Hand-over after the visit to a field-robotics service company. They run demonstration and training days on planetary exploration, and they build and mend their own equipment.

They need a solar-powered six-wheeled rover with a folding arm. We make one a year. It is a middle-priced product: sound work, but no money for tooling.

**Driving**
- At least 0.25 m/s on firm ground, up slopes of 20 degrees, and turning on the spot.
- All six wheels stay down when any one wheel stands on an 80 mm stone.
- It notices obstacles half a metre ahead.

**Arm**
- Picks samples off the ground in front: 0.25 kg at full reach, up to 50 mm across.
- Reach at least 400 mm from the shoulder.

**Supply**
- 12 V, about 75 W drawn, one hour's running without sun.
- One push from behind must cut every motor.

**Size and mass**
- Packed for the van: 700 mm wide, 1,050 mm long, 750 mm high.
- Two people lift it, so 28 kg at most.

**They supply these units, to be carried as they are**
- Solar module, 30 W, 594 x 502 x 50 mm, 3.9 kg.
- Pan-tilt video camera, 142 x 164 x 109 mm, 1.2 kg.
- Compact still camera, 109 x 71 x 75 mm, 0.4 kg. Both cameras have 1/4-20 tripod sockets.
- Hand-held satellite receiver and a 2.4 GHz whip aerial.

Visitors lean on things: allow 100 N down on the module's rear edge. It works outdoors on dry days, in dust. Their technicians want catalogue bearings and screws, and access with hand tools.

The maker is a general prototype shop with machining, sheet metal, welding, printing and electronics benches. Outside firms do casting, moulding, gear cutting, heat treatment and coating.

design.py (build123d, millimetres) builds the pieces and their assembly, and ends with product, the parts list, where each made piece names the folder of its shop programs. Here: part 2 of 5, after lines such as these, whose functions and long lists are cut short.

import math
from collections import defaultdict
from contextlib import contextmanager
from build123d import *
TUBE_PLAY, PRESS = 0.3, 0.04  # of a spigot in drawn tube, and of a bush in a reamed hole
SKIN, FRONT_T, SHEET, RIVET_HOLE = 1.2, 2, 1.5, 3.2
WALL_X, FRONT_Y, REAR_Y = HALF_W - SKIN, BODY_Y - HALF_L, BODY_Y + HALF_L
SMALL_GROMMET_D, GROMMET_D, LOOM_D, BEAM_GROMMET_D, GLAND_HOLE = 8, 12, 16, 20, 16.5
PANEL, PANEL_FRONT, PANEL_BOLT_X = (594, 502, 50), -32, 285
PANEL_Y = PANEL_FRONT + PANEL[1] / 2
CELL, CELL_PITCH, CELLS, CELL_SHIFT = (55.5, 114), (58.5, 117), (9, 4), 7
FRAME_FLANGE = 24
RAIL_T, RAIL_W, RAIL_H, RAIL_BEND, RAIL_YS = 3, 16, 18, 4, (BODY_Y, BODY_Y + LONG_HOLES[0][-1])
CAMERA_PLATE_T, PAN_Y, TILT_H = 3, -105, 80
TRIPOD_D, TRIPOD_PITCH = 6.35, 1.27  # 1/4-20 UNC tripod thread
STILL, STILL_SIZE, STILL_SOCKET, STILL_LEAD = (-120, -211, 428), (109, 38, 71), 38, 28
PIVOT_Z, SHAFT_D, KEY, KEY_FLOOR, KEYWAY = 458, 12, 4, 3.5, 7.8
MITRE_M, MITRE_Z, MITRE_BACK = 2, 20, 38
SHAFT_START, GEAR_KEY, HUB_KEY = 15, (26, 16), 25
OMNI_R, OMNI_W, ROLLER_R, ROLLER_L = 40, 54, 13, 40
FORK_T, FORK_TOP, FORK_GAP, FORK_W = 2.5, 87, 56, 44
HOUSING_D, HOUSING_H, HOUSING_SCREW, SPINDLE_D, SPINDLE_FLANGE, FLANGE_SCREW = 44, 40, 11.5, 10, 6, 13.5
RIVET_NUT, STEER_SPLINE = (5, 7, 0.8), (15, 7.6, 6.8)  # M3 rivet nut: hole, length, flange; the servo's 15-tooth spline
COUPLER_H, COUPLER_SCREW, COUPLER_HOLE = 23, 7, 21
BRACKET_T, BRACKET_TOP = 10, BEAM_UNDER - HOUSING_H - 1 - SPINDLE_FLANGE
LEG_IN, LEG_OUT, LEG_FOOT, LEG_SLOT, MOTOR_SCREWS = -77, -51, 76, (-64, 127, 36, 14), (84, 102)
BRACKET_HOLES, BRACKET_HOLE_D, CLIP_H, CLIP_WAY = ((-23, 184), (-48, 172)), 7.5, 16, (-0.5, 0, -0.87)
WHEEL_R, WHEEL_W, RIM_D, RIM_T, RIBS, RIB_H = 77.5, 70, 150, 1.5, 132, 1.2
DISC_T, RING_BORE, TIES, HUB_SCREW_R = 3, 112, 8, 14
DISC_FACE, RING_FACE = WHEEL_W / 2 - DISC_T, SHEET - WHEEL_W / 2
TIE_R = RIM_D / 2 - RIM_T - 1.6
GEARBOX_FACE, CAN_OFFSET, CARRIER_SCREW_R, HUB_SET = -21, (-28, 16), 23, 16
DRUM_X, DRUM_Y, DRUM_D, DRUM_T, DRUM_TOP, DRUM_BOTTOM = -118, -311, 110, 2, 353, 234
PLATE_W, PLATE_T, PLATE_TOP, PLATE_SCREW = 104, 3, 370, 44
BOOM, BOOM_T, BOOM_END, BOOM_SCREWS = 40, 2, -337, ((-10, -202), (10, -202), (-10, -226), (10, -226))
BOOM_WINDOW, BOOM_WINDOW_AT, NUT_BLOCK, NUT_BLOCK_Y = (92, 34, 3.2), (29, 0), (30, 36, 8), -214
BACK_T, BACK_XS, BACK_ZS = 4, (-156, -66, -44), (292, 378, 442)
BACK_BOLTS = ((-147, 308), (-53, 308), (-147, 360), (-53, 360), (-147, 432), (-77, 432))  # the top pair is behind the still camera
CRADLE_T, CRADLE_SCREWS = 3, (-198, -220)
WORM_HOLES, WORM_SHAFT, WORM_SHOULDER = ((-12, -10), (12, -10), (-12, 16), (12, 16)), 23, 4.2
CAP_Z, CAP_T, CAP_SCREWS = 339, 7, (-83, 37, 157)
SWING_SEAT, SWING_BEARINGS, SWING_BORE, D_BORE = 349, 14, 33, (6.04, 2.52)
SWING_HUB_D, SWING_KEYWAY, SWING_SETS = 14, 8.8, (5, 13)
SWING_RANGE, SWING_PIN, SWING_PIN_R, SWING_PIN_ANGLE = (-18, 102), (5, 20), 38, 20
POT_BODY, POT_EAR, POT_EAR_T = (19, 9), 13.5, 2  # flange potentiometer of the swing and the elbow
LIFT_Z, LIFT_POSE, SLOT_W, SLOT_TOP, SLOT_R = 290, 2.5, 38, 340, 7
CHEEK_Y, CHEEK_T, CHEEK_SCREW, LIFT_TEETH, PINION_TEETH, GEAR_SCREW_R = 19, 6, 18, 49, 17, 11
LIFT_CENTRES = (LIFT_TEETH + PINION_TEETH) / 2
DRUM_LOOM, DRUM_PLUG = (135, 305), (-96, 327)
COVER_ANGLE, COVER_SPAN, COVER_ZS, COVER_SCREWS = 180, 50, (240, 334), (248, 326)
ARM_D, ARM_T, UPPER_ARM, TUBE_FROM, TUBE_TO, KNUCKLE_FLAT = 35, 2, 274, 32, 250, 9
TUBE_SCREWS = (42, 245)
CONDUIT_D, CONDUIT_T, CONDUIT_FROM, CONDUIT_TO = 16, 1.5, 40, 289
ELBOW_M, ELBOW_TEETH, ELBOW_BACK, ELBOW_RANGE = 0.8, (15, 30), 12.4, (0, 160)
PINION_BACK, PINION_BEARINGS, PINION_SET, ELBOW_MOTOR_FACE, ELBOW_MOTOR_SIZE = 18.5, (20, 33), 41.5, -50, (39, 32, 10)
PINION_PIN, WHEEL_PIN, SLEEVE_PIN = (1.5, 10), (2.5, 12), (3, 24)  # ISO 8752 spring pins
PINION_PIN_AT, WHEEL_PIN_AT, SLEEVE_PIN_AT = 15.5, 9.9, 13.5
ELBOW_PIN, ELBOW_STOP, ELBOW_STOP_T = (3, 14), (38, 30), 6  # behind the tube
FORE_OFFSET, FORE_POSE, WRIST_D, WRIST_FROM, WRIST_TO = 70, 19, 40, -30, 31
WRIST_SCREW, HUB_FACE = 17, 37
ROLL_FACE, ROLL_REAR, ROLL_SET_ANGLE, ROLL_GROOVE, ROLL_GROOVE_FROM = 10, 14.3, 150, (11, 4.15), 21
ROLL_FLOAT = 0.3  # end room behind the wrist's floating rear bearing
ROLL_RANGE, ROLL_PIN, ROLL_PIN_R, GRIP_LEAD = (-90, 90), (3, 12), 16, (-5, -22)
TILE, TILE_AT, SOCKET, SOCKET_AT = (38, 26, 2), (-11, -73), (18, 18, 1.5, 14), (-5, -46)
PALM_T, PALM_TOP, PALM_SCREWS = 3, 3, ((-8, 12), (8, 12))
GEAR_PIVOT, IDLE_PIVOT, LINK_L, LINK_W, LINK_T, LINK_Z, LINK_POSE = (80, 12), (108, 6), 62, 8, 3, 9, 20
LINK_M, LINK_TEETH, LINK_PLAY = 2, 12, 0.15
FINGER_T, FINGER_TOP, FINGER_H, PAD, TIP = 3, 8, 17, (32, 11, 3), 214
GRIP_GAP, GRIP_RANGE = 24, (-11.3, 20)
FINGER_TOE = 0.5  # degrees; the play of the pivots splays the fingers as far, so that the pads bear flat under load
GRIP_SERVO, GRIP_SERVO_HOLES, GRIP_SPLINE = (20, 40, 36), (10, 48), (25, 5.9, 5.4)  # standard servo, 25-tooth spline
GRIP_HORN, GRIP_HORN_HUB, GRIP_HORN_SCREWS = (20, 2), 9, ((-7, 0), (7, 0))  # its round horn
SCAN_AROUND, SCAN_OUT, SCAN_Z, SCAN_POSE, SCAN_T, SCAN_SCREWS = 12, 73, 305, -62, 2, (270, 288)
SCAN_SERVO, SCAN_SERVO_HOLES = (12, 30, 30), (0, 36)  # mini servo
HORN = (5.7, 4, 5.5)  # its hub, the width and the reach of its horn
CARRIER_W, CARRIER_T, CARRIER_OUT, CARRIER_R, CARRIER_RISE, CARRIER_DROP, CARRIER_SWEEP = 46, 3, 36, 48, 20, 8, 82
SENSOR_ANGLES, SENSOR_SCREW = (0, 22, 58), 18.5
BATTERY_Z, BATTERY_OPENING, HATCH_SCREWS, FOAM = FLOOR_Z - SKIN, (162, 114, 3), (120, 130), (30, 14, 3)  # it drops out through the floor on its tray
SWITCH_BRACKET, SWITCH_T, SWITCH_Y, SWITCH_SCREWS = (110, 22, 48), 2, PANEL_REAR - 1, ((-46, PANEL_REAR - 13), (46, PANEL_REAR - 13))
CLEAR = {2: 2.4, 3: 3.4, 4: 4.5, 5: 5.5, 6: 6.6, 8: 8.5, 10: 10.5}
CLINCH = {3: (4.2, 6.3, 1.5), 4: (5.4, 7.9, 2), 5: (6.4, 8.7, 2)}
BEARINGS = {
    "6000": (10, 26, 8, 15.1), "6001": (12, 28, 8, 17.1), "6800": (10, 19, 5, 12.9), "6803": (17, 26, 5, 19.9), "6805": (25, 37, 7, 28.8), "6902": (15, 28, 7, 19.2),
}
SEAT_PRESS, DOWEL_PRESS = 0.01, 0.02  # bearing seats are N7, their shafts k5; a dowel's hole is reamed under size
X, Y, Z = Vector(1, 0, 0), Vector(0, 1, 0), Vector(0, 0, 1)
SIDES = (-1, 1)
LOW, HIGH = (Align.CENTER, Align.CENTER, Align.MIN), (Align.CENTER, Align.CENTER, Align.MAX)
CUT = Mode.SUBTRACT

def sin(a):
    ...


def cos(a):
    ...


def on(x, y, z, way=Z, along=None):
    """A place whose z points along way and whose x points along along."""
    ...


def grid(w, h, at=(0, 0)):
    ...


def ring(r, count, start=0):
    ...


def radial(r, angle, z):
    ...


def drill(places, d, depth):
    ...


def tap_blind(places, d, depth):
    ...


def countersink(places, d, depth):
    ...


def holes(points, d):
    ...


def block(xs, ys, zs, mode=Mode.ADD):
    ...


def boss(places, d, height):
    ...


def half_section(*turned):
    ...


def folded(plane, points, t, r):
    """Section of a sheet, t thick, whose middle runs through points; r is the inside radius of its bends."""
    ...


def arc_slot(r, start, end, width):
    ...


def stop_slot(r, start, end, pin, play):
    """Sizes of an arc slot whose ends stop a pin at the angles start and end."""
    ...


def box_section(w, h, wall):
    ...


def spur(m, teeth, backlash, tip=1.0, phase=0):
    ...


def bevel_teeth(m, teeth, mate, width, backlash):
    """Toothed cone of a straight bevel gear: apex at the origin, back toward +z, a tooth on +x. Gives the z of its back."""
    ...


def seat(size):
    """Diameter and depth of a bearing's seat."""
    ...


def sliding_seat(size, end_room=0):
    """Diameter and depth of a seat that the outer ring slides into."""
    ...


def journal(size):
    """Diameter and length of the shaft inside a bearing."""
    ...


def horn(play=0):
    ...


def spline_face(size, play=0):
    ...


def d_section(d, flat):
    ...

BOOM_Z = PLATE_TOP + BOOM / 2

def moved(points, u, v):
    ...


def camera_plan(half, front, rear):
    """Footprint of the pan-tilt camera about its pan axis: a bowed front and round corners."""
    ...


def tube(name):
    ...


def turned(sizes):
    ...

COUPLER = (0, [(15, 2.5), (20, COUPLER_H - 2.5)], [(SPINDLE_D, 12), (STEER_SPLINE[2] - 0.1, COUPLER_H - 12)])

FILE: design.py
def make_corner_bracket():
    top = BRACKET_TOP
    with BuildPart() as p:
        with BuildSketch(Plane.XZ) as s:
            Polygon((19, top), (-24, top), (LEG_IN, 172), (LEG_IN, LEG_FOOT), (LEG_OUT, LEG_FOOT), (LEG_OUT, 158), (-7, 180), (19, 187), align=None)
            fillet(s.vertices(), 2)
            with Locations(LEG_SLOT[:2]):
                SlotOverall(*LEG_SLOT[2:], rotation=90, mode=CUT)
            holes(BRACKET_HOLES, BRACKET_HOLE_D)
        extrude(amount=BRACKET_T / 2, both=True)
        drill([on(s * FLANGE_SCREW, 0, top) for s in SIDES], 5, 22)
        drill([on(0, 0, top)], 6, 18)
        drill([on(LEG_IN, 0, z, -X) for z in MOTOR_SCREWS], CLEAR[5], LEG_OUT - LEG_IN)
    return p.part


WHEEL_CARRIER = (GEARBOX_FACE, [(55, 3), (33, 1 - GEARBOX_FACE)], [(24, -3 - GEARBOX_FACE), seat("6902")])
WHEEL_HUB = (-3, [journal("6902"), (19, DISC_FACE - 10), (38, 6), (11.8, DISC_T)], [(8, WHEEL_W / 2 + 3)])


def make_wheel_carrier():
    with BuildPart() as p:
        revolve(half_section(*WHEEL_CARRIER), Axis.Z)
        drill([on(x, y, GEARBOX_FACE + 3) for x, y in ring(CARRIER_SCREW_R, 3)], CLEAR[3], 3)
    return p.part


def make_wheel_hub():
    with BuildPart() as p:
        revolve(half_section(*WHEEL_HUB), Axis.Z)
        drill([radial(9.5, 0, HUB_SET)], 5, 9.5)
        drill([on(x, y, DISC_FACE) for x, y in ring(HUB_SCREW_R, 4, 45)], 4, 6)
    return p.part


def make_rim():
    with BuildPart() as p:
        with BuildSketch(Plane.XY.offset(RING_FACE)):
            Circle(RIM_D / 2)
            Circle(RIM_D / 2 - RIM_T, mode=CUT)
        extrude(amount=DISC_FACE - RING_FACE)
    return p.part


def make_wheel_disc():
    with BuildPart() as p:
        with BuildSketch():
            Circle(RIM_D / 2)
            holes([(0, 0)], 12)
            holes(ring(HUB_SCREW_R, 4, 45), CLEAR[4])
            holes(ring(46, TIES, 180 / TIES), 28)
            holes(ring(TIE_R, TIES), 3)
        extrude(amount=DISC_T)
    return p.part


def make_wheel_ring():
    with BuildPart() as p:
        with BuildSketch():
            Circle(RIM_D / 2)
            holes([(0, 0)], RING_BORE)
            holes(ring(TIE_R, TIES), CLEAR[3])
        extrude(amount=SHEET)
    return p.part


# ======== Shoulder ========
def make_back_plate():
    (x0, x1, x2), (z0, z1, z2) = [x - DRUM_X for x in BACK_XS], [z - BOOM_Z for z in BACK_ZS]
    with BuildPart() as p:
        with BuildSketch() as s:
            Polygon((x0, z0), (x2, z0), (x2, z1), (x1, z1), (x1, z2), (x0, z2), align=None)
            fillet(s.vertices(), 2)
            holes(moved(BACK_BOLTS, -DRUM_X, -BOOM_Z), CLEAR[5])
            holes([(0, 0)], LOOM_D + 6)
            with Locations((18, -58)):
                RectangleRounded(64, 50, 8, mode=CUT)
        extrude(amount=BACK_T)
    return p.part


def boom_window():
    with BuildSketch(Plane.XZ.offset(BOOM / 2)) as s:
        with Locations(BOOM_WINDOW_AT):
            RectangleRounded(*BOOM_WINDOW)
    return s.sketch


def make_boom():
    with BuildPart() as p:
        tube("boom")
        extrude(boom_window(), BOOM_T, dir=Y, mode=CUT)  # takes the swing motor
        drill([on(y - DRUM_Y, -BOOM / 2, x, -Y) for x, y in BOOM_SCREWS], CLEAR[4], BOOM_T)
    return p.part


def make_nut_block():  # inside the boom
    with BuildPart() as p:
        Box(*NUT_BLOCK, align=LOW)
        drill([on(x, y - NUT_BLOCK_Y, NUT_BLOCK[2]) for x, y in BOOM_SCREWS], 4, NUT_BLOCK[2])
    return p.part


def make_shoulder_plate():
    front, rear = -PLATE_W / 2, FRONT_Y - BACK_T - 5 - DRUM_Y
    with BuildPart() as p:
        with BuildSketch():
            with Locations((0, (front + rear) / 2)):
                RectangleRounded(PLATE_W, rear - front, 2)
            holes(grid(2 * PLATE_SCREW, 2 * PLATE_SCREW) + moved(BOOM_SCREWS, 0, -DRUM_Y), CLEAR[4])
            holes([(0, 0)], 2 * SWING_KEYWAY + 1.4)
        extrude(amount=-PLATE_T)
        countersink([on(x, y, -PLATE_T, -Z) for x, y in WORM_HOLES], 3, PLATE_T)
    return p.part


SWING_TOP = PLATE_TOP - PLATE_T
SWING_STEPS = ((96, 4, 11), (46, 11, SWING_TOP - SWING_SEAT + 1.5))
SWING_TAIL, SWING_POCKET, SWING_POCKET_DEPTH = BOOM_SCREWS[0][1] - DRUM_Y + 9, (34, 135, 405, 22), 8
SWING_SLOT = stop_slot(SWING_PIN_R, SWING_PIN_ANGLE - SWING_RANGE[1], SWING_PIN_ANGLE - SWING_RANGE[0], SWING_PIN[0], 0.5)
CHEEK_SCREWS = grid(2 * CHEEK_SCREW, 2 * CHEEK_Y + CHEEK_T)


def make_swing_housing():  # its tail lies under the shoulder plate and carries the arm to the boom's screws
    (rim, flange, step), (hub, _, height) = SWING_STEPS
    with BuildPart() as p:
        for depth, body in ((flange, lambda: RectangleRounded(PLATE_W, PLATE_W, 2)), (step, lambda: Circle(rim / 2))):
            with BuildSketch() as s:
                body()
                with Locations((0, SWING_TAIL / 2)):
                    RectangleRounded(BOOM, SWING_TAIL, 6)
                fillet([v for v in s.vertices() if abs(abs(v.X) - BOOM / 2) < 0.01 and v.Y < PLATE_W], 10)
            extrude(amount=-depth)
        boss([Pos(0, 0, -height)], hub, height - step)
        extrude(arc_slot(*SWING_POCKET), -SWING_POCKET_DEPTH, mode=CUT)
        extrude(arc_slot(*SWING_SLOT), -step, mode=CUT)
        drill([Pos()], seat("6805")[0], SWING_TOP - SWING_SEAT)
        drill([Pos()], SWING_BORE, height)
        chamfer(p.edges().filter_by(GeomType.CIRCLE).group_by(Axis.Z)[-1].filter_by(lambda e: abs(2 * e.radius - seat("6805")[0]) < 0.01), 0.3)
        drill([Pos(x, y, 0) for x, y in grid(2 * PLATE_SCREW, 2 * PLATE_SCREW)], 4, flange)
        drill([Pos(x, y - DRUM_Y, 0) for x, y in BOOM_SCREWS], CLEAR[4], step)
        drill([Pos(x, y, 0) for x, y in CHEEK_SCREWS], 7, step)  # the cheeks' screws come out through these, and the lift drive drops from the drum
        drill([radial(rim / 2, -90, -6)], 3.5, 5)
    return p.part


CAP_D, SWING_SPIGOT = DRUM_D - 2 * DRUM_T - TUBE_PLAY, journal("6805")[0]
CAP_STEPS = [(CAP_D, CAP_T), (28.5, SWING_SEAT - CAP_Z - CAP_T), (SWING_SPIGOT, SWING_BEARINGS), (23.9, 1.3), (SWING_SPIGOT, 1.5)]
CAP_H = sum(length for _, length in CAP_STEPS)
DRUM_CAP = (0, CAP_STEPS, [(SWING_HUB_D, CAP_H)])
CAP_HOLES = ((-37, -12), (37, -4), (-12, -36), (0, 38))
SWING_PIN_AT = (SWING_PIN_R * cos(SWING_PIN_ANGLE), SWING_PIN_R * sin(SWING_PIN_ANGLE))


def make_drum_cap():
    with BuildPart() as p:
        revolve(half_section(*DRUM_CAP), Axis.Z)
        block((-SWING_KEYWAY, 0), (-KEY / 2, KEY / 2), (0, CAP_H), CUT)  # DIN 6885 keyway
        drill([on(x, y, CAP_T) for x, y in CHEEK_SCREWS], CLEAR[3], CAP_T)
        drill([on(x, y, CAP_T) for x, y in CAP_HOLES], 18, CAP_T)
        drill([on(*SWING_PIN_AT, CAP_T)], SWING_PIN[0] - DOWEL_PRESS, CAP_T)
        tap_blind([radial(CAP_D / 2, a, CAP_T / 2) for a in CAP_SCREWS], 3, 8)
    return p.part


SWING_HUB_L, SWING_KEY_FLOOR = 18.5, SWING_HUB_D / 2 - 2.5
SWING_HUB = (0, [(SWING_HUB_D - 0.02, SWING_HUB_L)], [(6.02, SWING_HUB_L)])


def make_swing_hub():  # fast on the motor's shaft, it slides into the drum cap on its key
    with BuildPart() as p:
        revolve(half_section(*SWING_HUB), Axis.Z)
        with BuildSketch(Plane.YZ.offset(-SWING_KEY_FLOOR)), Locations((0, SWING_HUB_L / 2)):
            SlotOverall(GEAR_KEY[1], KEY, rotation=90)  # DIN 6885 keyseat
        extrude(amount=-3, mode=CUT)
        drill([radial(SWING_HUB_D / 2, 0, z) for z in SWING_SETS], 4, SWING_HUB_D / 2)
    return p.part


def drum_slot():
    with BuildSketch(Plane.YZ) as s:
        with Locations((0, DRUM_BOTTOM)):
            RectangleRounded(SLOT_W, 2 * (SLOT_TOP - DRUM_BOTTOM), SLOT_R)
    return s.sketch.moved(Pos(0, 0, -LIFT_Z))


DRUM_SCREWS = [(COVER_ANGLE, z) for z in COVER_SCREWS] + [(SCAN_AROUND - 90, z) for z in SCAN_SCREWS]


def make_drum():
    r = DRUM_D / 2
    with BuildPart() as p:
        with BuildSketch(Plane.XY.offset(DRUM_BOTTOM - LIFT_Z)):
            Circle(r)
            Circle(r - DRUM_T, mode=CUT)
        extrude(amount=DRUM_TOP - DRUM_BOTTOM)
        extrude(drum_slot(), r, dir=X, mode=CUT)
        countersink([radial(r, a, CAP_Z + CAP_T / 2 - LIFT_Z) for a in CAP_SCREWS], 3, 4)
        drill([radial(r, a, z - LIFT_Z) for a, z in DRUM_SCREWS], CLEAR[3], 4)
        drill([radial(r, DRUM_LOOM[0], DRUM_LOOM[1] - LIFT_Z)], LOOM_D, 5)
        drill([radial(r, DRUM_PLUG[0], DRUM_PLUG[1] - LIFT_Z)], 10, 5)
        drill([radial(r, COVER_ANGLE, 0)], 25, 6)  # service hole
    return p.part


def make_drum_cover():
    r = DRUM_D / 2
    with BuildPart() as p:
        with BuildSketch(Plane.XZ):
            with Locations((r + SHEET / 2, sum(COVER_ZS) / 2 - LIFT_Z)):
                Rectangle(SHEET, COVER_ZS[1] - COVER_ZS[0])
        revolve(axis=Axis.Z, revolution_arc=COVER_SPAN)
        drill([radial(r + SHEET, COVER_SPAN / 2, z - LIFT_Z) for z in COVER_SCREWS], CLEAR[3], 3)
    return p.part


CHEEK_H = CAP_Z - LIFT_Z
LIFT_MOTOR_HOLES = [(x, LIFT_CENTRES - y) for x, y in WORM_HOLES]


def make_cheek():
    with BuildPart() as p:
        with BuildSketch() as s:
            Polygon((-23, CHEEK_H), (-23, 20), (-14, -15), (14, -15), (23, 20), (23, CHEEK_H), align=None)
            fillet(s.vertices().group_by(Axis.Y)[0], 9)
            holes([(0, 0)], 16)
            holes([(0, LIFT_CENTRES)], 9)
        extrude(amount=-CHEEK_T)
        drill([Pos()], *sliding_seat("6800"))
        chamfer(p.edges().filter_by(GeomType.CIRCLE).group_by(Axis.Z)[-1].sort_by_distance((0, 0, 0))[0], 0.3)
        countersink([on(x, y, 0) for x, y in LIFT_MOTOR_HOLES], 3, CHEEK_T)
        tap_blind([on(s * CHEEK_SCREW, CHEEK_H, -CHEEK_T / 2, Y) for s in SIDES], 3, 9)
    return p.part


LIFT_SHAFT = (-CHEEK_Y - CHEEK_T - 9, [(6, 10), journal("6800"), (13, CHEEK_Y - KNUCKLE_FLAT), (journal("6800")[0], KNUCKLE_FLAT + CHEEK_Y + 5)])
LIFT_GEAR = (0, [(LIFT_TEETH + 2, 7), (13, CHEEK_Y - KNUCKLE_FLAT - 7)], [(10, CHEEK_Y - KNUCKLE_FLAT)], 0)
LIFT_PINION_HUB, LIFT_PINION_W, LIFT_PINION_SET = (14, 8), 8, -4.5
LIFT_FLATS = ((4.2, (-4, 4)), (2.5, (LIFT_SHAFT[0], LIFT_SHAFT[0] + 8)))
BACKLASH = 0.08


def make_lift_shaft():
    with BuildPart() as p:
        revolve(half_section(*LIFT_SHAFT), Axis.Z)
        for flat, span in LIFT_FLATS:
            block((-6, -flat), (-6, 6), span, CUT)
    return p.part


def make_lift_gear():
    with BuildPart() as p:
        extrude(spur(1, LIFT_TEETH, BACKLASH), LIFT_GEAR[1][0][1])
        boss([Pos(0, 0, LIFT_GEAR[1][0][1])], *LIFT_GEAR[1][1])
        drill([on(0, 0, 0, -Z)], *LIFT_GEAR[2][0])
        countersink([on(x, y, 7) for x, y in ring(GEAR_SCREW_R, 3)], 3, 7)
    return p.part


def make_lift_pinion():
    d, length = LIFT_PINION_HUB
    with BuildPart() as p:
        extrude(spur(1, PINION_TEETH, BACKLASH), LIFT_PINION_W)
        boss([Pos(0, 0, -length)], d, length)
        extrude(d_section(*D_BORE), length, both=True, mode=CUT)  # fits the flatted 6 mm motor shaft
        drill([radial(d / 2, 0, LIFT_PINION_SET)], 3, d / 2)
    return p.part


# ======== Arm: turned pieces lie along z, with the joint axes along y and x up ========
SPIGOT_D = ARM_D - 2 * ARM_T - TUBE_PLAY
KNUCKLE_TAIL, KNUCKLE_NECK = -15, 28
ROOT_KNUCKLE = (KNUCKLE_TAIL, [(ARM_D, TUBE_FROM - KNUCKLE_TAIL), (SPIGOT_D, 22)])


def make_root_knuckle():
    with BuildPart() as p:
        revolve(half_section(*ROOT_KNUCKLE), Axis.Z)
        for s in SIDES:
            block((-ARM_D, ARM_D), (s * KNUCKLE_FLAT, s * ARM_D), (KNUCKLE_TAIL, KNUCKLE_NECK), CUT)
        drill([on(0, KNUCKLE_FLAT, 0, Y)], 10, 2 * KNUCKLE_FLAT)
        drill([on(x, KNUCKLE_FLAT, z, Y) for z, x in ring(GEAR_SCREW_R, 3)], 3, 2 * KNUCKLE_FLAT)
        drill([on(0, 0, KNUCKLE_TAIL, -Z)], 4, -KNUCKLE_TAIL)
        drill([radial(ARM_D / 2, 0, 21)], 12, ARM_D)
        drill([on(0, 0, TUBE_FROM + 22)], 10, TUBE_FROM + 1)
        drill([radial(SPIGOT_D / 2, a, TUBE_SCREWS[0]) for a in (90, -90)], 4, SPIGOT_D / 2)
    return p.part


def make_arm_tube():
    with BuildPart() as p:
        with BuildSketch(Plane.XY.offset(TUBE_FROM)):
            Circle(ARM_D / 2)
            Circle(ARM_D / 2 - ARM_T, mode=CUT)
        extrude(amount=TUBE_TO - TUBE_FROM)
        drill([radial(ARM_D / 2, a, TUBE_SCREWS[0]) for a in (90, -90)], CLEAR[4], 4)
        drill([radial(ARM_D / 2, a, TUBE_SCREWS[1]) for a in (-90, 180)], CLEAR[3], 4)
    return p.part


def make_conduit():
    with BuildPart() as p:
        with BuildSketch(Plane.XY.offset(CONDUIT_FROM)):
            Circle(CONDUIT_D / 2)
            Circle(CONDUIT_D / 2 - CONDUIT_T, mode=CUT)
        extrude(amount=CONDUIT_TO - CONDUIT_FROM)
    return p.part


MOTOR_PLATE_T, HEAD_END, PINION_SEAT = 3, 20, seat("6800")
HEAD_FROM = ELBOW_MOTOR_FACE + MOTOR_PLATE_T
PINION_REAR = PINION_BEARINGS[1] + PINION_SEAT[1]
ELBOW_HEAD = (
    HEAD_FROM,
    [(SPIGOT_D, TUBE_TO - UPPER_ARM - HEAD_FROM), (ARM_D, UPPER_ARM - TUBE_TO + HEAD_END)],
    [(22.4, -HEAD_FROM - PINION_REAR), PINION_SEAT, (14, PINION_BEARINGS[1] - PINION_BEARINGS[0] - PINION_SEAT[1]), PINION_SEAT, (29, PINION_BEARINGS[0] + HEAD_END)],
)
ELBOW_MOTOR_SCREWS, MOTOR_PLATE_SCREWS = ((-9, 0), (9, 0)), ring(13.2, 3, -90)
PINION_PHASE = 180 / ELBOW_TEETH[0] + (FORE_POSE - LIFT_POSE) * ELBOW_TEETH[1] / ELBOW_TEETH[0]
PINION_SHAFT = (9, [(4.98, PINION_BACK - 9), (12, PINION_BEARINGS[0] - PINION_BACK), (journal("6800")[0], PINION_REAR - PINION_BEARINGS[0]), (9.98, 7)])
PINION_BORE = (4.02, 12)
BUSH_FACE = ARM_D / 2 + 1.5
ELBOW_BUSH = (ELBOW_BACK + 0.1, [(12 + PRESS, ARM_D / 2 - ELBOW_BACK - 0.1), (15, 1.5)], [(8, BUSH_FACE - ELBOW_BACK - 0.1)])
STUB_L, ELBOW_POT = FORE_OFFSET - WRIST_D / 2 - SHEET - BUSH_FACE - 0.1, ARM_D / 2 + ELBOW_STOP_T
ELBOW_SHAFT = (9.5 - FORE_OFFSET, [(7.98, WRIST_D / 2 + SHEET - 9.5), (12, STUB_L), (7.95, BUSH_FACE + 0.1 + ELBOW_POT), (6, POT_BODY[1])])
ELBOW_FLAT, ELBOW_PIN_AT = (2.5, (ELBOW_POT + 1, ELBOW_POT + POT_BODY[1])), BUSH_FACE + 0.1 + ELBOW_PIN[0] / 2


def make_elbow_head():
    with BuildPart() as p:
        revolve(half_section(*ELBOW_HEAD), Axis.Z)
        drill([on(0, ARM_D / 2, 0, Y)], 12, ARM_D)
        tap_blind([on(x, y, HEAD_FROM, -Z) for x, y in MOTOR_PLATE_SCREWS], 2, 6)
        drill([radial(SPIGOT_D / 2, a, TUBE_SCREWS[1] - UPPER_ARM) for a in (-90, 180)], 3, 10)
        drill([radial(SPIGOT_D / 2, -90 - PINION_PHASE, -PINION_SET)], CLEAR[3], 6)  # reaches the pinion shaft's set screw
        drill([radial(ARM_D / 2, -90, s * POT_EAR) for s in SIDES], 3, 5)
    return p.part


def make_motor_plate():
    with BuildPart() as p:
        with BuildSketch():
            Circle(SPIGOT_D / 2)
            holes([(0, 0)], 14)
            holes([*ELBOW_MOTOR_SCREWS, *MOTOR_PLATE_SCREWS], 2.2)
        extrude(amount=MOTOR_PLATE_T)
    return p.part


def make_pinion_shaft():  # in two bearings of its own, so that the gearhead takes no side load
    with BuildPart() as p:
        revolve(half_section(*PINION_SHAFT), Axis.Z)
        drill([Pos(0, 0, PINION_REAR + PINION_SHAFT[1][-1][1])], *PINION_BORE)
        drill([radial(5, 0, PINION_SET)], 3, 5)
        drill([radial(2.5, 0, PINION_PIN_AT)], PINION_PIN[0], 5)
    return p.part


def make_elbow_bush():
    return turned(ELBOW_BUSH)


def make_elbow_shaft():
    with BuildPart() as p:
        revolve(half_section(*ELBOW_SHAFT), Axis.Z)
        block((ELBOW_FLAT[0], 4), (-4, 4), ELBOW_FLAT[1], CUT)
        drill([radial(4, 90, SLEEVE_PIN_AT - FORE_OFFSET)], SLEEVE_PIN[0], 8)
        drill([radial(4, 0, WHEEL_PIN_AT)], WHEEL_PIN[0], 8)
        drill([radial(4, 0, ELBOW_PIN_AT)], ELBOW_PIN[0] - DOWEL_PRESS, 8)
    return p.part


def make_elbow_stop():  # the shaft's dowel swings in its window; x lies along the upper arm
    folded_back, reach = 180 - FORE_POSE + LIFT_POSE, ELBOW_PIN[1] - 3.6
    start, end = folded_back - ELBOW_RANGE[1], folded_back - ELBOW_RANGE[0]
    behind, apex = (start + end) / 2 + 180, ELBOW_PIN[0] / 2 / sin((end - start) / 2)
    corner = Vector(apex * cos(behind), apex * sin(behind))
    with BuildSketch() as window:
        Circle(reach)
        Polygon(corner, *(corner + Vector(cos(a), sin(a)) * 2 * reach for a in (end, behind, start)), align=None, mode=CUT)
        Circle(ELBOW_BUSH[1][1][0] / 2 + 0.15)
    with BuildPart() as p:
        with BuildSketch():
            SlotOverall(*ELBOW_STOP)
            add(window.sketch, mode=CUT)
            holes(grid(2 * POT_EAR, 0), 3.2)
        extrude(amount=ELBOW_STOP_T)
    return p.part


WRIST_WEB, ROLL_FRONT = -9, WRIST_TO - BEARINGS["6803"][2]
ROLL_SCREWS, ROLL_SET = ((0, -6), (0, 6)), ROLL_GROOVE_FROM + ROLL_GROOVE[1] / 2
WRIST_SLEEVE = (
    WRIST_FROM,
    [(WRIST_D, WRIST_TO - WRIST_FROM)],
    [(36, WRIST_WEB - WRIST_FROM), (16.2, ROLL_FACE - WRIST_WEB), (7, 2), (16.4, ROLL_REAR - ROLL_FLOAT - ROLL_FACE - 2), sliding_seat("6800", ROLL_FLOAT), (23, ROLL_FRONT - ROLL_REAR - BEARINGS["6800"][2]), seat("6803")],
)
ROLL_FLANGE = HUB_FACE - WRIST_TO - 1.5
WRIST_HUB = (
    ROLL_REAR,
    [(journal("6800")[0], 5.5), (16, ROLL_GROOVE_FROM - ROLL_REAR - 5.5), ROLL_GROOVE, (journal("6803")[0], WRIST_TO - ROLL_GROOVE_FROM - ROLL_GROOVE[1]), (19.5, 1.5), (35, ROLL_FLANGE)],
    [(3, 12), (5, HUB_FACE - ROLL_REAR - 12)],
)
ROLL_SLOT, ROLL_PIN_Z = stop_slot(ROLL_PIN_R, 180 - ROLL_RANGE[1], 180 - ROLL_RANGE[0], ROLL_PIN[0], 1.5), HUB_FACE - 0.5 - ROLL_PIN[1]


def make_wrist_sleeve():
    with BuildPart() as p:
        revolve(half_section(*WRIST_SLEEVE), Axis.Z)
        drill([radial(WRIST_D / 2, 90, 0)], 8, WRIST_D / 2)
        drill([on(WRIST_D / 2, SLEEVE_PIN_AT, 0, X)], SLEEVE_PIN[0], WRIST_D)
        tap_blind([radial(WRIST_D / 2, 90, WRIST_SCREW)], 3, 6)
        drill([radial(WRIST_D / 2, ROLL_SET_ANGLE, ROLL_SET)], 4, 10)  # reaches the hub's set screw, then takes the keeper
        drill([on(x, y, ROLL_FACE + 2) for x, y in ROLL_SCREWS], CLEAR[2], 2)
        drill([on(-ROLL_PIN_R, 0, WRIST_TO)], ROLL_PIN[0] - DOWEL_PRESS, WRIST_TO - ROLL_PIN_Z)
    return p.part


def make_wrist_hub():  # a keeper screw runs in its groove; the ends of the notch in its flange stop the roll
    with BuildPart() as p:
        revolve(half_section(*WRIST_HUB), Axis.Z)
        drill([radial(ROLL_GROOVE[0] / 2, ROLL_SET_ANGLE, ROLL_SET)], 3, ROLL_GROOVE[0] / 2)
        drill([on(z, y, HUB_FACE) for y, z in PALM_SCREWS], 3, ROLL_FLANGE)
        extrude(arc_slot(*ROLL_SLOT).moved(Pos(0, 0, HUB_FACE)), -ROLL_FLANGE, mode=CUT)
    return p.part


def make_wrist_plate():
    (u, v), (w, h, _) = TILE_AT, TILE
    with BuildPart() as p:
        with BuildSketch() as s:
            Polygon((-22, 0), (-26, v + h / 2 + 2), (u - w / 2 - 1.5, v + h / 2 + 2), (u - w / 2 - 1.5, v - h / 2 - 1.5), (u + w / 2 + 1.5, v - h / 2 - 1.5), (u + w / 2 + 1.5, v + h / 2), (20, v + h / 2), (14, 11), (-8, 9), align=None)
            fillet(s.vertices(), 2)
            holes([(0, 0)], 8.2)
            holes([GRIP_LEAD], GROMMET_D)
            holes([(-WRIST_SCREW * cos(FORE_POSE), -WRIST_SCREW * sin(FORE_POSE))], CLEAR[3])
        extrude(amount=SHEET)
    return p.part


def make_target_tile():
    with BuildPart() as p:
        with BuildSketch():
            RectangleRounded(*TILE[:2], 1)
        extrude(amount=TILE[2])
    return p.part


def make_tool_socket():
    with BuildPart() as p:
        extrude(box_section(*SOCKET[:3]), SOCKET[3])
    return p.part

# ======== Gripper ========
GRIP_SERVO_AT = (GEAR_PIVOT[0] - 10, GEAR_PIVOT[1])
POSTS = [(GEAR_PIVOT[0], -GEAR_PIVOT[1]), *((IDLE_PIVOT[0], s * IDLE_PIVOT[1]) for s in SIDES)]
LINK_REACH = (LINK_L * cos(LINK_POSE), LINK_L * sin(LINK_POSE))
LINK_POST = (0, [(8, LINK_Z - PALM_TOP), (4.95, LINK_T + LINK_PLAY)], [(3.1, LINK_Z - PALM_TOP + LINK_T + LINK_PLAY)], 0.2)
LINK_BUSH = (0, [(8, LINK_Z - FINGER_TOP), (4.95, LINK_T + LINK_PLAY)], [(3.1, LINK_Z - FINGER_TOP + LINK_T + LINK_PLAY)], 0.2)


def make_palm():
    t, middle, tip = PALM_T, PALM_TOP - PALM_T / 2, IDLE_PIVOT[0] + 6
    with BuildPart() as p:
        extrude(folded(Plane.XZ, [(HUB_FACE + t / 2, 17), (HUB_FACE + t / 2, middle), (tip, middle)], t, t), 30, both=True)
        with BuildSketch():
            Polygon((0, -15), (60, -15), (66, -18), (92, -18), (tip, -11), (tip, 11), (98, 27), (43, 27), (43, 15), (0, 15), align=None)
            with Locations(GRIP_SERVO_AT):
                RectangleRounded(GRIP_SERVO[1] + 0.6, GRIP_SERVO[0] + 0.6, 1, mode=CUT)
        extrude(amount=20, mode=Mode.INTERSECT)
        drill([on(x, y, PALM_TOP) for x, y in POSTS + grid(*GRIP_SERVO_HOLES[::-1], GRIP_SERVO_AT)], 3, t)
        drill([on(HUB_FACE + t, y, z, X) for y, z in PALM_SCREWS], CLEAR[3], t)
    return p.part


def link(phase=None, driven=False):
    with BuildPart() as p:
        with BuildSketch():
            with Locations((LINK_L / 2, 0)):
                SlotCenterToCenter(LINK_L, LINK_W)
            if phase is not None:
                add(spur(LINK_M, LINK_TEETH, 0.2, 0.9, phase))
                Polygon((0, -10), (16, -7.5), (26, -3), (26, 3), (16, 7.5), (0, 10), align=None)
            holes([(0, 0)], GRIP_HORN_HUB if driven else 5)
            if driven:
                holes(GRIP_HORN_SCREWS, 3)
            holes([(LINK_L, 0)], 5)
        extrude(amount=LINK_T)
    return p.part


def make_drive_link():
    return link(0, True)


def make_follower_link():
    return link(180 / LINK_TEETH)


def make_idle_link():
    return link()


def make_link_bridge():
    with BuildPart() as p:
        with BuildSketch():
            RectangleRounded(18, 22, 1)
            holes(grid(0, 2 * IDLE_PIVOT[1]), CLEAR[3])
        extrude(amount=SHEET)
    return p.part


def make_link_post():
    return turned(LINK_POST)


def make_link_bush():
    return turned(LINK_BUSH)


FINGER_PIVOTS = [(x + LINK_REACH[0], y + LINK_REACH[1]) for x, y in (GEAR_PIVOT, IDLE_PIVOT)]
JAW_Y = GRIP_GAP / 2 + PAD[2]


def toed(s):
    """Where the near (1) or far (-1) finger lies on the hand: turned inward about the middle of its pad."""
    middle = Pos(TIP - PAD[0] / 2, s * GRIP_GAP / 2, 0)
    return middle * Rot(0, 0, -s * FINGER_TOE) * middle.inverse()


def make_near_finger():
    t, ((ax, ay), (bx, by)), root = FINGER_T, FINGER_PIVOTS, TIP - PAD[0]
    with BuildPart() as p:
        extrude(folded(Plane.YZ.offset(ax - 10), [(JAW_Y + t / 2, FINGER_TOP - FINGER_H), (JAW_Y + t / 2, FINGER_TOP - t / 2), (ay + 10, FINGER_TOP - t / 2)], t, t), TIP - ax + 10, dir=X)
        with BuildSketch():  # the tip is as wide as the brake's die asks
            Polygon((ax - 5, ay - 4), (bx - 2, by - 6), (root, JAW_Y + 7.5), (root, 0), (TIP, 0), (TIP, JAW_Y + 14), (bx + 8, by + 5), (ax - 5, ay + 5), align=None)
        extrude(amount=20, both=True, mode=Mode.INTERSECT)
        drill([toed(1).inverse() * Pos(x, y, FINGER_TOP) for x, y in FINGER_PIVOTS], 3, t)
    return p.part


def make_far_finger():
    with BuildPart() as p:
        add(mirror(make_near_finger(), Plane.XZ, mode=Mode.PRIVATE))
    return p.part


def make_finger_pad():
    with BuildPart() as p:
        with BuildSketch():
            RectangleRounded(PAD[0], PAD[1] - 1, 1)
        extrude(amount=PAD[2])
    return p.part


# ======== Range scanner: the servo's axis is at the origin, and the drum lies toward +y ========
SCAN_BACK = SCAN_OUT - DRUM_D / 2
SCAN_SHIFT = 8


def make_scanner_bracket():
    with BuildPart() as p:
        extrude(folded(Plane.YZ.offset(-15), [(SCAN_BACK - SCAN_T / 2, SCAN_SCREWS[0] - 8 - SCAN_Z), (SCAN_BACK - SCAN_T / 2, -SCAN_T / 2), (-10, -SCAN_T / 2)], SCAN_T, SCAN_T), 46, dir=X)
        for xs in ((-15, -10), (10, 31)):
            block(xs, (SCAN_BACK - 2 * SCAN_T - 2, SCAN_BACK), (-60, 0), CUT)
        with BuildSketch():
            with Locations((SCAN_SHIFT, 0)):
                RectangleRounded(SCAN_SERVO[1] + 0.6, SCAN_SERVO[0] + 0.6, 0.8)
            with Locations(*grid(*SCAN_SERVO_HOLES[::-1], (SCAN_SHIFT, 0))):
                Circle(1)
        extrude(amount=-SCAN_T, mode=CUT)
        drill([on(0, SCAN_BACK, z - SCAN_Z, Y) for z in SCAN_SCREWS], CLEAR[3], SCAN_T)
    return p.part


def sensor_places():
    bowed = lambda a, r: (CARRIER_R - CARRIER_OUT - r * cos(a), -CARRIER_DROP - r * sin(a) + (0 if a else 9))
    return [on(0, *bowed(a, CARRIER_R + 1), (0, -cos(a), -sin(a)), X) for a in SENSOR_ANGLES]


def make_sensor_carrier():
    t, y, r = CARRIER_T, -CARRIER_OUT, CARRIER_R
    arc = lambda q, a: (y + r - q * cos(a), -CARRIER_DROP - q * sin(a))
    with BuildPart() as p:
        with BuildSketch(Plane.YZ):
            with BuildLine():
                Polyline(arc(r - t, 0), (y + t, CARRIER_RISE), (y, CARRIER_RISE), arc(r, 0))
                ThreePointArc(arc(r, 0), arc(r, CARRIER_SWEEP / 2), arc(r, CARRIER_SWEEP))
                Line(arc(r, CARRIER_SWEEP), arc(r - t, CARRIER_SWEEP))
                ThreePointArc(arc(r - t, CARRIER_SWEEP), arc(r - t, CARRIER_SWEEP / 2), arc(r - t, 0))
            make_face()
        extrude(amount=CARRIER_W / 2, both=True)
        with BuildSketch():  # the corner that would meet the drum
            Polygon((-24, -9), (-12, 9), (-24, 9), align=None)
        extrude(amount=-2 * r, mode=CUT)
        with BuildSketch():
            Polygon((-14, y + 1), (14, y + 1), (6.5, 0), (-6.5, 0), align=None)
            Circle(7)
        extrude(amount=-5)
        extrude(horn(0.4), -3, mode=CUT)
        drill([Pos()], CLEAR[2], 5)
        with Locations(*sensor_places()):
            Box(CARRIER_W - 1, 9, 5.5, align=HIGH)
        drill([place * Pos(s * SENSOR_SCREW, 0, 0) for place in sensor_places() for s in SIDES], 1.7, 8)
    return p.part


# ======== Still camera's cradle ========
RISER, RISER_H = (30, 40), STILL[2] - CRADLE_T - PLATE_TOP - BOOM


def make_camera_cradle():
    t, (w, d, _) = CRADLE_T, STILL_SIZE
    with BuildPart() as p:
        extrude(folded(Plane.XZ, [(-w / 2 + 6, -t / 2), (w / 2 + 1 + t / 2, -t / 2), (w / 2 + 1 + t / 2, 52)], t, t), d / 2 + 3, both=True)
        drill([on(STILL_SOCKET, 0, 0)], CLEAR[6], t)
        drill([on(w / 2 + 1 + t, 0, STILL_LEAD, X)], 8, t)
        countersink([on(DRUM_X - STILL[0], y - STILL[1], 0) for y in CRADLE_SCREWS], 3, t)
    return p.part


def make_camera_riser():
    with BuildPart() as p:
        Box(*RISER, RISER_H, align=LOW)
        tap_blind([on(0, y - sum(CRADLE_SCREWS) / 2, RISER_H) for y in CRADLE_SCREWS], 3, 9)
    return p.part


# ======== Standard parts ========
SOCKET_KEY = {2: 1.5, 2.5: 2, 3: 2.5, 4: 3, 5: 4}
ACROSS_FLATS = {3: (5.5, 2), 5: (8, 3.5), 6: (10, 4), 8: (13, 5.3), 10: (16, 6.4), 16: (20, 4)}


def hexagon(flats, z0, z1, mode=Mode.ADD):
    extrude(Face(Wire.make_polygon([(x, y, z0) for x, y in ring(flats / 2 / cos(30), 6)])), z1 - z0, dir=Z, mode=mode)


def spin(points, mode=Mode.ADD):
    revolve(Face(Wire.make_polygon([(r, 0, z) for r, z in points])), Axis.Z, mode=mode)


def make_screw(standard, d, length):
    r, tip = d / 2, 0.12 * d
    shank = [(0, -length), (r - tip, -length), (r, tip - length)]
    with BuildPart() as p:
        if standard == "ISO4762":
            head = {2: 1.9, 3: 2.75, 4: 3.5, 5: 4.25}[d]
            spin(shank + [(r, 0), (head, 0), (head, 0.9 * d), (head - 0.1 * d, d), (0, d)])
            hexagon(SOCKET_KEY[d], 0.45 * d, d, CUT)
        elif standard == "ISO7380":
            spin(shank + [(r, 0), (0.95 * d, 0), (0.95 * d, 0.08 * d), (0.86 * d, 0.22 * d), (0.66 * d, 0.42 * d), (0.4 * d, 0.55 * d), (0, 0.55 * d)])
            hexagon(SOCKET_KEY[d] * 0.8, 0.2 * d, 0.55 * d, CUT)
        elif standard in ("ISO7045", "TAPPING"):
            head, high = {2: (2, 1.6), 2.2: (2.1, 1.8), 3: (2.8, 2.4)}[d]
            spin(shank + [(r, 0), (head, 0), (head, 0.45 * high), (0.58 * head, high), (0, high)])
            for w, h in ((0.5, 0.1), (0.1, 0.5)):
                block((-w * head, w * head), (-h * head, h * head), (0.45 * high, high), CUT)
        elif standard == "ISO10642":
            spin(shank + [(r, -0.62 * d), (1.12 * d, 0), (0, 0)])
            hexagon(SOCKET_KEY[d] * 0.8, -0.44 * d, 0, CUT)
        elif standard == "ISO4026":
            spin(shank + [(r, 0), (0, 0)])
            hexagon(r, -0.45 * d, 0, CUT)
        else:
            spin(shank + [(r, 0), (0, 0)])
            hexagon(ACROSS_FLATS[d][0], 0, ACROSS_FLATS[d][1])
    return p.part


def make_nut(d, high, collar=0):
    with BuildPart() as p:
        hexagon(ACROSS_FLATS[d][0], 0, high)
        if collar:
            spin([(0, high), (0.47 * ACROSS_FLATS[d][0], high), (0.4 * ACROSS_FLATS[d][0], high + collar), (0, high + collar)])
        drill([on(0, 0, 0, -Z)], d, high + collar)
    return p.part


def make_washer(bore, d, t):
    with BuildPart() as p:
        spin([(bore / 2, 0), (d / 2, 0), (d / 2, t), (bore / 2, t)])
    return p.part


def make_clinch_nut(d):
    shank, body, high = CLINCH[d]
    return turned((-0.9, [(shank, 0.9), (body, high)], [(d, high + 0.9)], 0.1))


def make_clip(groove, d, t, mouth):
    with BuildPart() as p:
        add(make_washer(groove, d, t))
        block((0, d), (-mouth / 2, mouth / 2), (0, t), CUT)
    return p.part


def make_inner_ring(size):
    bore, _, width, shoulder = BEARINGS[size]
    with BuildPart() as p:
        spin([(bore / 2, 0.3), (bore / 2 + 0.3, 0), (shoulder / 2, 0), (shoulder / 2, width), (bore / 2 + 0.3, width), (bore / 2, width - 0.3)])
    return p.part


def make_outer_ring(size):
    _, d, width, shoulder = BEARINGS[size]
    r, seal = shoulder / 2 + 0.05, d / 2 - (shoulder - BEARINGS[size][0]) / 2
    with BuildPart() as p:
        spin([(r, 0.3), (seal, 0.3), (seal, 0), (d / 2 - 0.3, 0), (d / 2, 0.3), (d / 2, width - 0.3), (d / 2 - 0.3, width), (seal, width), (seal, width - 0.3), (r, width - 0.3)])
    return p.part


def make_dowel(d, length):
    with BuildPart() as p:
        spin([(0, 0), (0.4 * d, 0), (d / 2, d / 10), (d / 2, length - d / 10), (0.4 * d, length), (0, length)])
    return p.part


def make_spring_pin(d, length):  # about its middle; drawn nearly closed, as it sits in its hole
    r, bore, end = (d + PRESS) / 2, 0.3 * d, length / 2
    with BuildPart() as p:
        spin([(bore, -end), (0.42 * d, -end), (r, 0.2 * d - end), (r, end - 0.2 * d), (0.42 * d, end), (bore, end)])
        block((0, d), (-0.1, 0.1), (-end, end), CUT)
    return p.part


def make_key(length):
    with BuildPart() as p:
        with BuildSketch():
            SlotOverall(length, KEY)
        extrude(amount=KEY)
    return p.part


def make_grommet(hole, wall):
    r, bore, lip = hole / 2, hole / 2 - 2, hole / 2 + 1.2
    with BuildPart() as p:
        spin([(bore, -1.5), (r, -1.5), (lip, -0.5), (lip, 0), (r, 0), (r, wall), (lip, wall), (lip, wall + 0.5), (r, wall + 1.5), (bore, wall + 1.5)])
    return p.part


def make_tube_plug(size, wall):  # its ribs, 0.6 larger when free, are drawn nearly as they lie in the tube
    with BuildPart() as p:
        with BuildSketch():
            RectangleRounded(size, size, 1.5)
        extrude(amount=3)
        fillet(p.edges().group_by(Axis.Z)[-1], 1)
        with BuildSketch():
            RectangleRounded(size - 2 * wall + 2 * PRESS, size - 2 * wall + 2 * PRESS, 1)
            Rectangle(size - 4 * wall, size - 4 * wall, mode=CUT)
        extrude(amount=-5)
    return p.part


def make_round_plug(d, bore, lead=None):
    with BuildPart() as p:
        spin([(0, 0), (bore / 2 - 1.2, 0), (bore / 2 - 1.2, -4), (bore / 2 + 0.2, -4), (bore / 2 + 0.2, 0), (d / 2, 0), (d / 2, 0.6), (d / 2 - 0.5, 1), (0, 1)])
        if lead:
            drill([on(*lead, 1)], 10, 1)
    return p.part


def make_buffer(d, length, thread, depth, both=False):
    with BuildPart() as p:
        revolve(half_section(0, [(d, length)], (), 0.8), Axis.Z)
        drill([on(0, 0, 0, -Z)] + [on(0, 0, length)] * both, thread, depth)
    return p.part


def make_rivet_nut():  # drawn without the bulge that setting gives it
    hole, length, flange = RIVET_NUT
    with BuildPart() as p:
        spin([(1.5, flange - length), (hole / 2, flange - length), (hole / 2, 0), (3.5, 0), (3.5, flange), (1.5, flange)])
    return p.part


def make_rivet(grip):
    dome = [(2.62, 0), (2.1, 0.95), (1.1, 1.6), (0, 1.8)]
    with BuildPart() as p:
        spin([(r, -grip - z) for r, z in dome[::-1]] + [(1.5, -grip), (1.5, 0)] + dome)
    return p.part


def make_stud():
    with BuildPart() as p:
        spin([(0, 0), (1.5, 0), (1.5, 7.64), (1.15, 8), (0, 8)])
    return p.part


def make_gland():
    with BuildPart() as p:
        spin([(0, -8), (8, -8), (8, 3.5), (7.6, 3.5), (7.6, 5.5), (10.6, 5.5), (10.6, 19), (7.6, 25), (0, 25)])
        hexagon(19, 0, 3.5)
        drill([Pos(0, 0, 25)], 10, 33)
    return p.part


def make_loom_clip():  # its split peg springs out behind the plate
    r, back = BRACKET_HOLE_D / 2 - 0.1, -BRACKET_T - 0.2
    with BuildPart() as p:
        spin([(0, back - 2.5), (3, back - 2.5), (r + 0.6, back), (r, back), (r, 0), (6, 0), (6, 1.5), (1.8, 1.5), (1.8, CLIP_H - 4), (0, CLIP_H - 4)])
        block((-1.2, 1.2), (-6, 6), (back - 3, -1), CUT)
        boss([on(-2, 0, CLIP_H, X)], 9.6, 4)
        drill([on(2, 0, CLIP_H, X)], 7, 4)
    return p.part


def make_foam_pad():
    with BuildPart() as p:
        Box(*FOAM, align=HIGH)
    return p.part


# ======== Bought units ========
def bevel_gear(teeth, hub, bore):
    boss([Pos(0, 0, teeth)], hub[0], hub[1] - teeth)
    drill([Pos(0, 0, hub[1])], bore, hub[1])


def make_mitre_gear():
    with BuildPart() as p:
        bevel_gear(bevel_teeth(MITRE_M, MITRE_Z, MITRE_Z, 9, 0.2), (24, MITRE_BACK - 1), SHAFT_D)
        spin([(SHAFT_D / 2, MITRE_BACK - 1), (8, MITRE_BACK - 1), (8, MITRE_BACK), (SHAFT_D / 2, MITRE_BACK)])
        block((0, KEYWAY), (-KEY / 2, KEY / 2), (0, MITRE_BACK), CUT)
        drill([radial(12, 90, 30)], 4, 12)
    return p.part


def make_elbow_wheel():
    with BuildPart() as p:
        bevel_gear(bevel_teeth(ELBOW_M, *ELBOW_TEETH[::-1], 4, 0.1), (13, ELBOW_BACK), 8)
        drill([radial(6.5, 0, WHEEL_PIN_AT)], WHEEL_PIN[0], 13)
    return p.part


def make_elbow_pinion():
    with BuildPart() as p:
        bevel_gear(bevel_teeth(ELBOW_M, *ELBOW_TEETH, 4, 0.1), (10, PINION_BACK), 5)
        drill([radial(5, 0, PINION_PIN_AT)], PINION_PIN[0], 10)
    return p.part


def make_coupler():
    with BuildPart() as p:
        revolve(half_section(*COUPLER), Axis.Z)
        extrude(spline_face(STEER_SPLINE, 0.02), COUPLER_H, dir=Z, mode=CUT)
        drill([radial(10, -90, COUPLER_SCREW)], 4, 10)
    return p.part


def make_servo_horn():
    (d, t), depth = GRIP_HORN, LINK_T - 0.1
    with BuildPart() as p:
        boss([Pos()], GRIP_HORN_HUB - 0.1, LINK_T)
        boss([Pos(0, 0, LINK_T)], d, t)
        extrude(spline_face(GRIP_SPLINE, 0.02), depth, dir=Z, mode=CUT)
        drill([Pos(x, y, LINK_T + t) for x, y in ((0, 0), *GRIP_HORN_SCREWS)], 3.2, LINK_T + t - depth)
    return p.part


def make_output(d, flat, inside, length, shoulder=2.5, tail=0):
    """The shaft of a gearmotor, along z from inside its case, or from a tail behind it; it has a flat toward +x."""
    with BuildPart() as p:
        boss([Pos(0, 0, -inside - tail)], d, tail + inside + length)
        block((flat, d), (-d, d), (shoulder, length), CUT)
        if tail:
            block((flat, d), (-d, d), (-inside - tail, -inside - 1), CUT)
    return p.part


def make_horn_shaft():
    with BuildPart() as p:
        boss([Pos(0, 0, -5)], HORN[0], 6.5)
        extrude(horn().moved(Pos(0, 0, 1.5)), 2)
        drill([Pos(0, 0, 3.5)], 2, 7)
    return p.part


def make_spline_shaft(size, d, length):
    with BuildPart() as p:
        boss([Pos(0, 0, -5)], d, 6)
        extrude(spline_face(size), length, dir=Z)
        drill([Pos(0, 0, length)], 3, 7)
    return p.part


def make_servo(size, shift, pattern, drop, ear, shaft, screw):
    """The output's axis is z; the case lies below z = 0 and its ears begin drop further down."""
    w, length, h = size
    with BuildPart() as p:
        with BuildSketch(), Locations((shift, 0)):
            RectangleRounded(length, w, w / 9)
        extrude(amount=-h)
        chamfer(p.edges().group_by(Axis.Z)[0], w / 30)
        with BuildSketch(Plane.XY.offset(-drop)):
            with Locations((shift, 0)):
                RectangleRounded(pattern[1] + 2.4 * screw, w - 1, 1.5)
            holes(grid(*pattern[::-1], (shift, 0)), CLEAR[screw])
        extrude(amount=-ear)
        drill([on(x, y, -h, -Z) for x, y in grid(length - w / 4, 0.75 * w, (shift, 0))], w / 9, 1.5)
        with BuildSketch(Plane.XY.offset(h / 8 - h)), Locations((shift, 0)):  # the seam of its bottom cover
            RectangleRounded(length + 1, w + 1, w / 9)
            RectangleRounded(length - 0.6, w - 0.6, w / 9, mode=CUT)
        extrude(amount=0.4, mode=CUT)
        drill([Pos()], shaft, 5)
    return p.part


CAN_D, CAN_END, LUG_Z = 27.5, -72, GEARBOX_FACE - 22


def make_wheel_motor():
    with BuildPart() as p:
        with BuildSketch(Plane.XY.offset(GEARBOX_FACE)):
            Circle(31)
            with Locations(CAN_OFFSET):
                Circle(17)
        extrude(amount=LUG_Z - GEARBOX_FACE)
        block((-6, 6), (MOTOR_SCREWS[0] - WHEEL_R - 6, MOTOR_SCREWS[1] - WHEEL_R + 6), (LEG_OUT, LUG_Z))
        boss([Pos(0, 0, GEARBOX_FACE)], 23.9, 2)
        boss([Pos(*CAN_OFFSET, CAN_END)], CAN_D, LUG_Z - CAN_END)
        chamfer(p.edges().group_by(Axis.Z)[0], 1)
        with Locations((*CAN_OFFSET, CAN_END)):
            Cylinder(5, 3, align=HIGH)
            with GridLocations(0, 20, 1, 2):
                Box(3, 0.6, 6, align=HIGH)
            with Locations(*(radial(CAN_D / 2, a, 9) for a in (140, 320))):
                Box(2.5, 8, 3, mode=CUT)
        drill([on(0, z - WHEEL_R, LEG_OUT, -Z) for z in MOTOR_SCREWS], 5, 12)
        drill([on(x, y, GEARBOX_FACE) for x, y in ring(CARRIER_SCREW_R, 3)], 3, 7)
        drill([Pos(0, 0, GEARBOX_FACE + 2)], 8, 14)
    return p.part


WORM_H, SWING_POT_SCREWS = 22, ring(POT_EAR, 2, 45)


def make_worm_motor(through=False):
    with BuildPart() as p:
        with BuildSketch(), Locations((0, 8)):
            RectangleRounded(32, 46, 3)
        extrude(amount=WORM_H)
        boss([on(3.5, 31, 12.5, Y)], 24.4, 31)
        boss([on(3.5, 62, 12.5, Y)], 20, 9)
        drill([on(x, y, 0, -Z) for x, y in WORM_HOLES], 3, 8)
        drill([on(0, 0, 0, -Z)], 6, WORM_H if through else 16)
        if through:
            drill([Pos(x, y, WORM_H) for x, y in SWING_POT_SCREWS], 3, 6)
    return p.part


def make_planetary_motor(d, lengths, pilot, shaft, screws):
    """Gearhead, motor and encoder, behind the face z = 0."""
    with BuildPart() as p:
        revolve(half_section(0, [(d, lengths[0]), (d - 0.6, lengths[1]), (d - 3, lengths[2])]), Axis.Z)
        boss([Pos(0, 0, -1.5)], pilot, 1.5)
        drill([on(x, y, 0, -Z) for x, y in screws], 2, 4)
        drill([on(0, 0, -1.5, -Z)], shaft, 11.5)
    return p.part


POT_SCREWS = LIFT_MOTOR_HOLES[2:]


def make_potentiometer():
    with BuildPart() as p:
        with BuildSketch():
            Polygon((-16, 21), (-16, 12), (-9, 0), (9, 0), (16, 12), (16, 21), align=None)
            Circle(11)
            holes(POT_SCREWS, 3)
            holes([(0, 0)], 12)
        extrude(amount=9)
    return p.part


def make_flange_potentiometer():
    with BuildPart() as p:
        with BuildSketch():
            SlotCenterToCenter(2 * POT_EAR, 7)
            holes(grid(2 * POT_EAR, 0), 3.2)
        extrude(amount=POT_EAR_T)
        boss([Pos()], *POT_BODY)
        drill([Pos(0, 0, POT_BODY[1])], 12, POT_BODY[1])
    return p.part


def make_potentiometer_rotor():
    with BuildPart() as p:
        boss([Pos(0, 0, 2)], 11.9, 7)
        extrude(d_section(*D_BORE), 9, mode=CUT)
    return p.part


def make_tread():
    r, pitch = WHEEL_R - RIB_H, 360 / RIBS
    with BuildPart() as p:
        with BuildSketch():
            Polygon(*((q * cos(k * pitch + a * pitch), q * sin(k * pitch + a * pitch)) for k in range(RIBS) for q, a in ((WHEEL_R, -0.22), (WHEEL_R, 0.22), (r, 0.5))), align=None)
            Circle(RIM_D / 2 + 0.03, mode=CUT)
        extrude(amount=WHEEL_W / 2, both=True)
    return p.part


ROLLERS = [Rot(0, 0, 120 * k + turn) * on(0, ROLLER_R - OMNI_R, z, X, Z) for turn, z in ((0, OMNI_W / 4), (60, -OMNI_W / 4)) for k in range(3)]


def make_omni_frame():
    with BuildPart() as p:
        boss([Pos(0, 0, z - 8) for z in (OMNI_W / 4, -OMNI_W / 4)], 70, 16)
        with Locations(*ROLLERS):
            Box(2 * ROLLER_R, 2 * ROLLER_R + 1, ROLLER_L + 0.6, mode=CUT)
            Cylinder(2, ROLLER_L + 2)
        boss([Pos(0, 0, -OMNI_W / 2)], 24, OMNI_W)
        drill([Pos(0, 0, OMNI_W / 2)], 12.1, OMNI_W)
    return p.part


def make_omni_roller():
    end = math.sqrt(OMNI_R**2 - ROLLER_L**2 / 4) - OMNI_R + ROLLER_R
    with BuildPart() as p:
        with BuildSketch(Plane.XZ):
            with BuildLine():
                ThreePointArc((end, -ROLLER_L / 2), (ROLLER_R, 0), (end, ROLLER_L / 2))
                Polyline((end, ROLLER_L / 2), (2, ROLLER_L / 2), (2, -ROLLER_L / 2), (end, -ROLLER_L / 2))
            make_face()
        revolve(axis=Axis.Z)
    return p.part


def make_omni_axle():
    return turned((-FORK_GAP / 2, [(16, 0.9), (12, FORK_GAP - 1.8), (16, 0.9)], [(8.2, FORK_GAP)]))


PANEL_BOLTS = [(s * PANEL_BOLT_X, y - PANEL_Y) for s in SIDES for y in RAIL_YS]
FRAME_NUTS = PANEL_BOLTS + moved(SWITCH_SCREWS, 0, -PANEL_Y)


def make_solar_frame():
    w, length, h = PANEL
    with BuildPart() as p:
        Box(w, length, h, align=LOW)
        for inset, z0, z1 in ((FRAME_FLANGE, 0, 1.5), (1.5, 1.5, h - 2), (11, h - 2, h)):
            block((inset - w / 2, w / 2 - inset), (inset - length / 2, length / 2 - inset), (z0, z1), CUT)
        with BuildSketch(Plane.XY.offset(4)):
            Rectangle(w + 2, length + 2)
            Rectangle(w - 1, length - 1, mode=CUT)
        extrude(amount=h - 13, mode=CUT)
        boss([on(s * (w / 2 - 0.5), y, z, X * s) for s in SIDES for y in (6 - length / 2, length / 2 - 6) for z in (9, h - 14)], 6, 2.5)
        boss([Pos(x, y, 0) for x, y in FRAME_NUTS], 8, 9)
        drill([on(x, y, 0, -Z) for x, y in FRAME_NUTS], 5, 9)
    return p.part


JUNCTION_Y = 170


def make_solar_laminate():
    w, length, h = PANEL
    with BuildPart() as p:
        block((1.5 - w / 2, w / 2 - 1.5), (1.5 - length / 2, length / 2 - 1.5), (h - 6, h - 2))
        block((-35, 35), (JUNCTION_Y - PANEL_Y, JUNCTION_Y - PANEL_Y + 60), (h - 30, h - 6))
    return p.part


def make_solar_cells():
    span = (CELLS[0] - 1) * CELL_PITCH[0]
    with BuildPart() as p:
        with BuildSketch():
            with GridLocations(*CELL_PITCH, *CELLS):
                Rectangle(*CELL)
            with Locations((span / 2, 0)):
                Rectangle(3, (CELLS[1] - 1) * CELL_PITCH[1])
            with GridLocations(0, CELL_PITCH[1] / 2, 1, 2 * CELLS[1]):
                Rectangle(span, 2.5)
        extrude(amount=0.4)
    return p.part


CAMERA_BASE_H, CAMERA_LAMPS = 29, ((-10, 9), (0, 13), (10, 9))


def make_camera_base():
    with BuildPart() as p:
        loft([camera_plan(half, front, rear).moved(Pos(0, 0, z)) for z, half, front, rear in ((0, 68, 75, 86), (10, 71, 77, 88), (21, 69, 73, 87), (CAMERA_BASE_H, 63, 65, 84))])
        with BuildSketch(Plane.XY.offset(5), mode=Mode.PRIVATE) as window:
            with Locations((0, -70)):
                Rectangle(104, 40)
            add(camera_plan(68, 72.5, 80), mode=CUT)
        extrude(window.sketch, 15, mode=CUT)
        drill([on(x, -73, z, -Y) for x, z in CAMERA_LAMPS], 2.5, 2.5)
        drill([Pos(0, 0, CAMERA_BASE_H)], 40, 10)
        drill([on(0, 0, 0, -Z)], TRIPOD_D, 7)
    return p.part


def make_camera_yoke():
    z = CAMERA_BASE_H
    with BuildPart() as p:
        spin([(0, z - 10), (19.95, z - 10), (19.95, z + 0.3), (59, z + 0.3), (58, z + 2), (0, z + 2)])
        with BuildSketch(Plane.YZ):
            Polygon((-20, z + 2), (20, z + 2), (13, TILT_H), (-13, TILT_H), align=None)
            with Locations((0, TILT_H)):
                Circle(13)
        extrude(amount=53, both=True)
        block((-35, 35), (-21, -4), (z + 2, TILT_H - 22), CUT)
        drill([on(53, 0, TILT_H, X)], 10.1, 106)
    return p.part
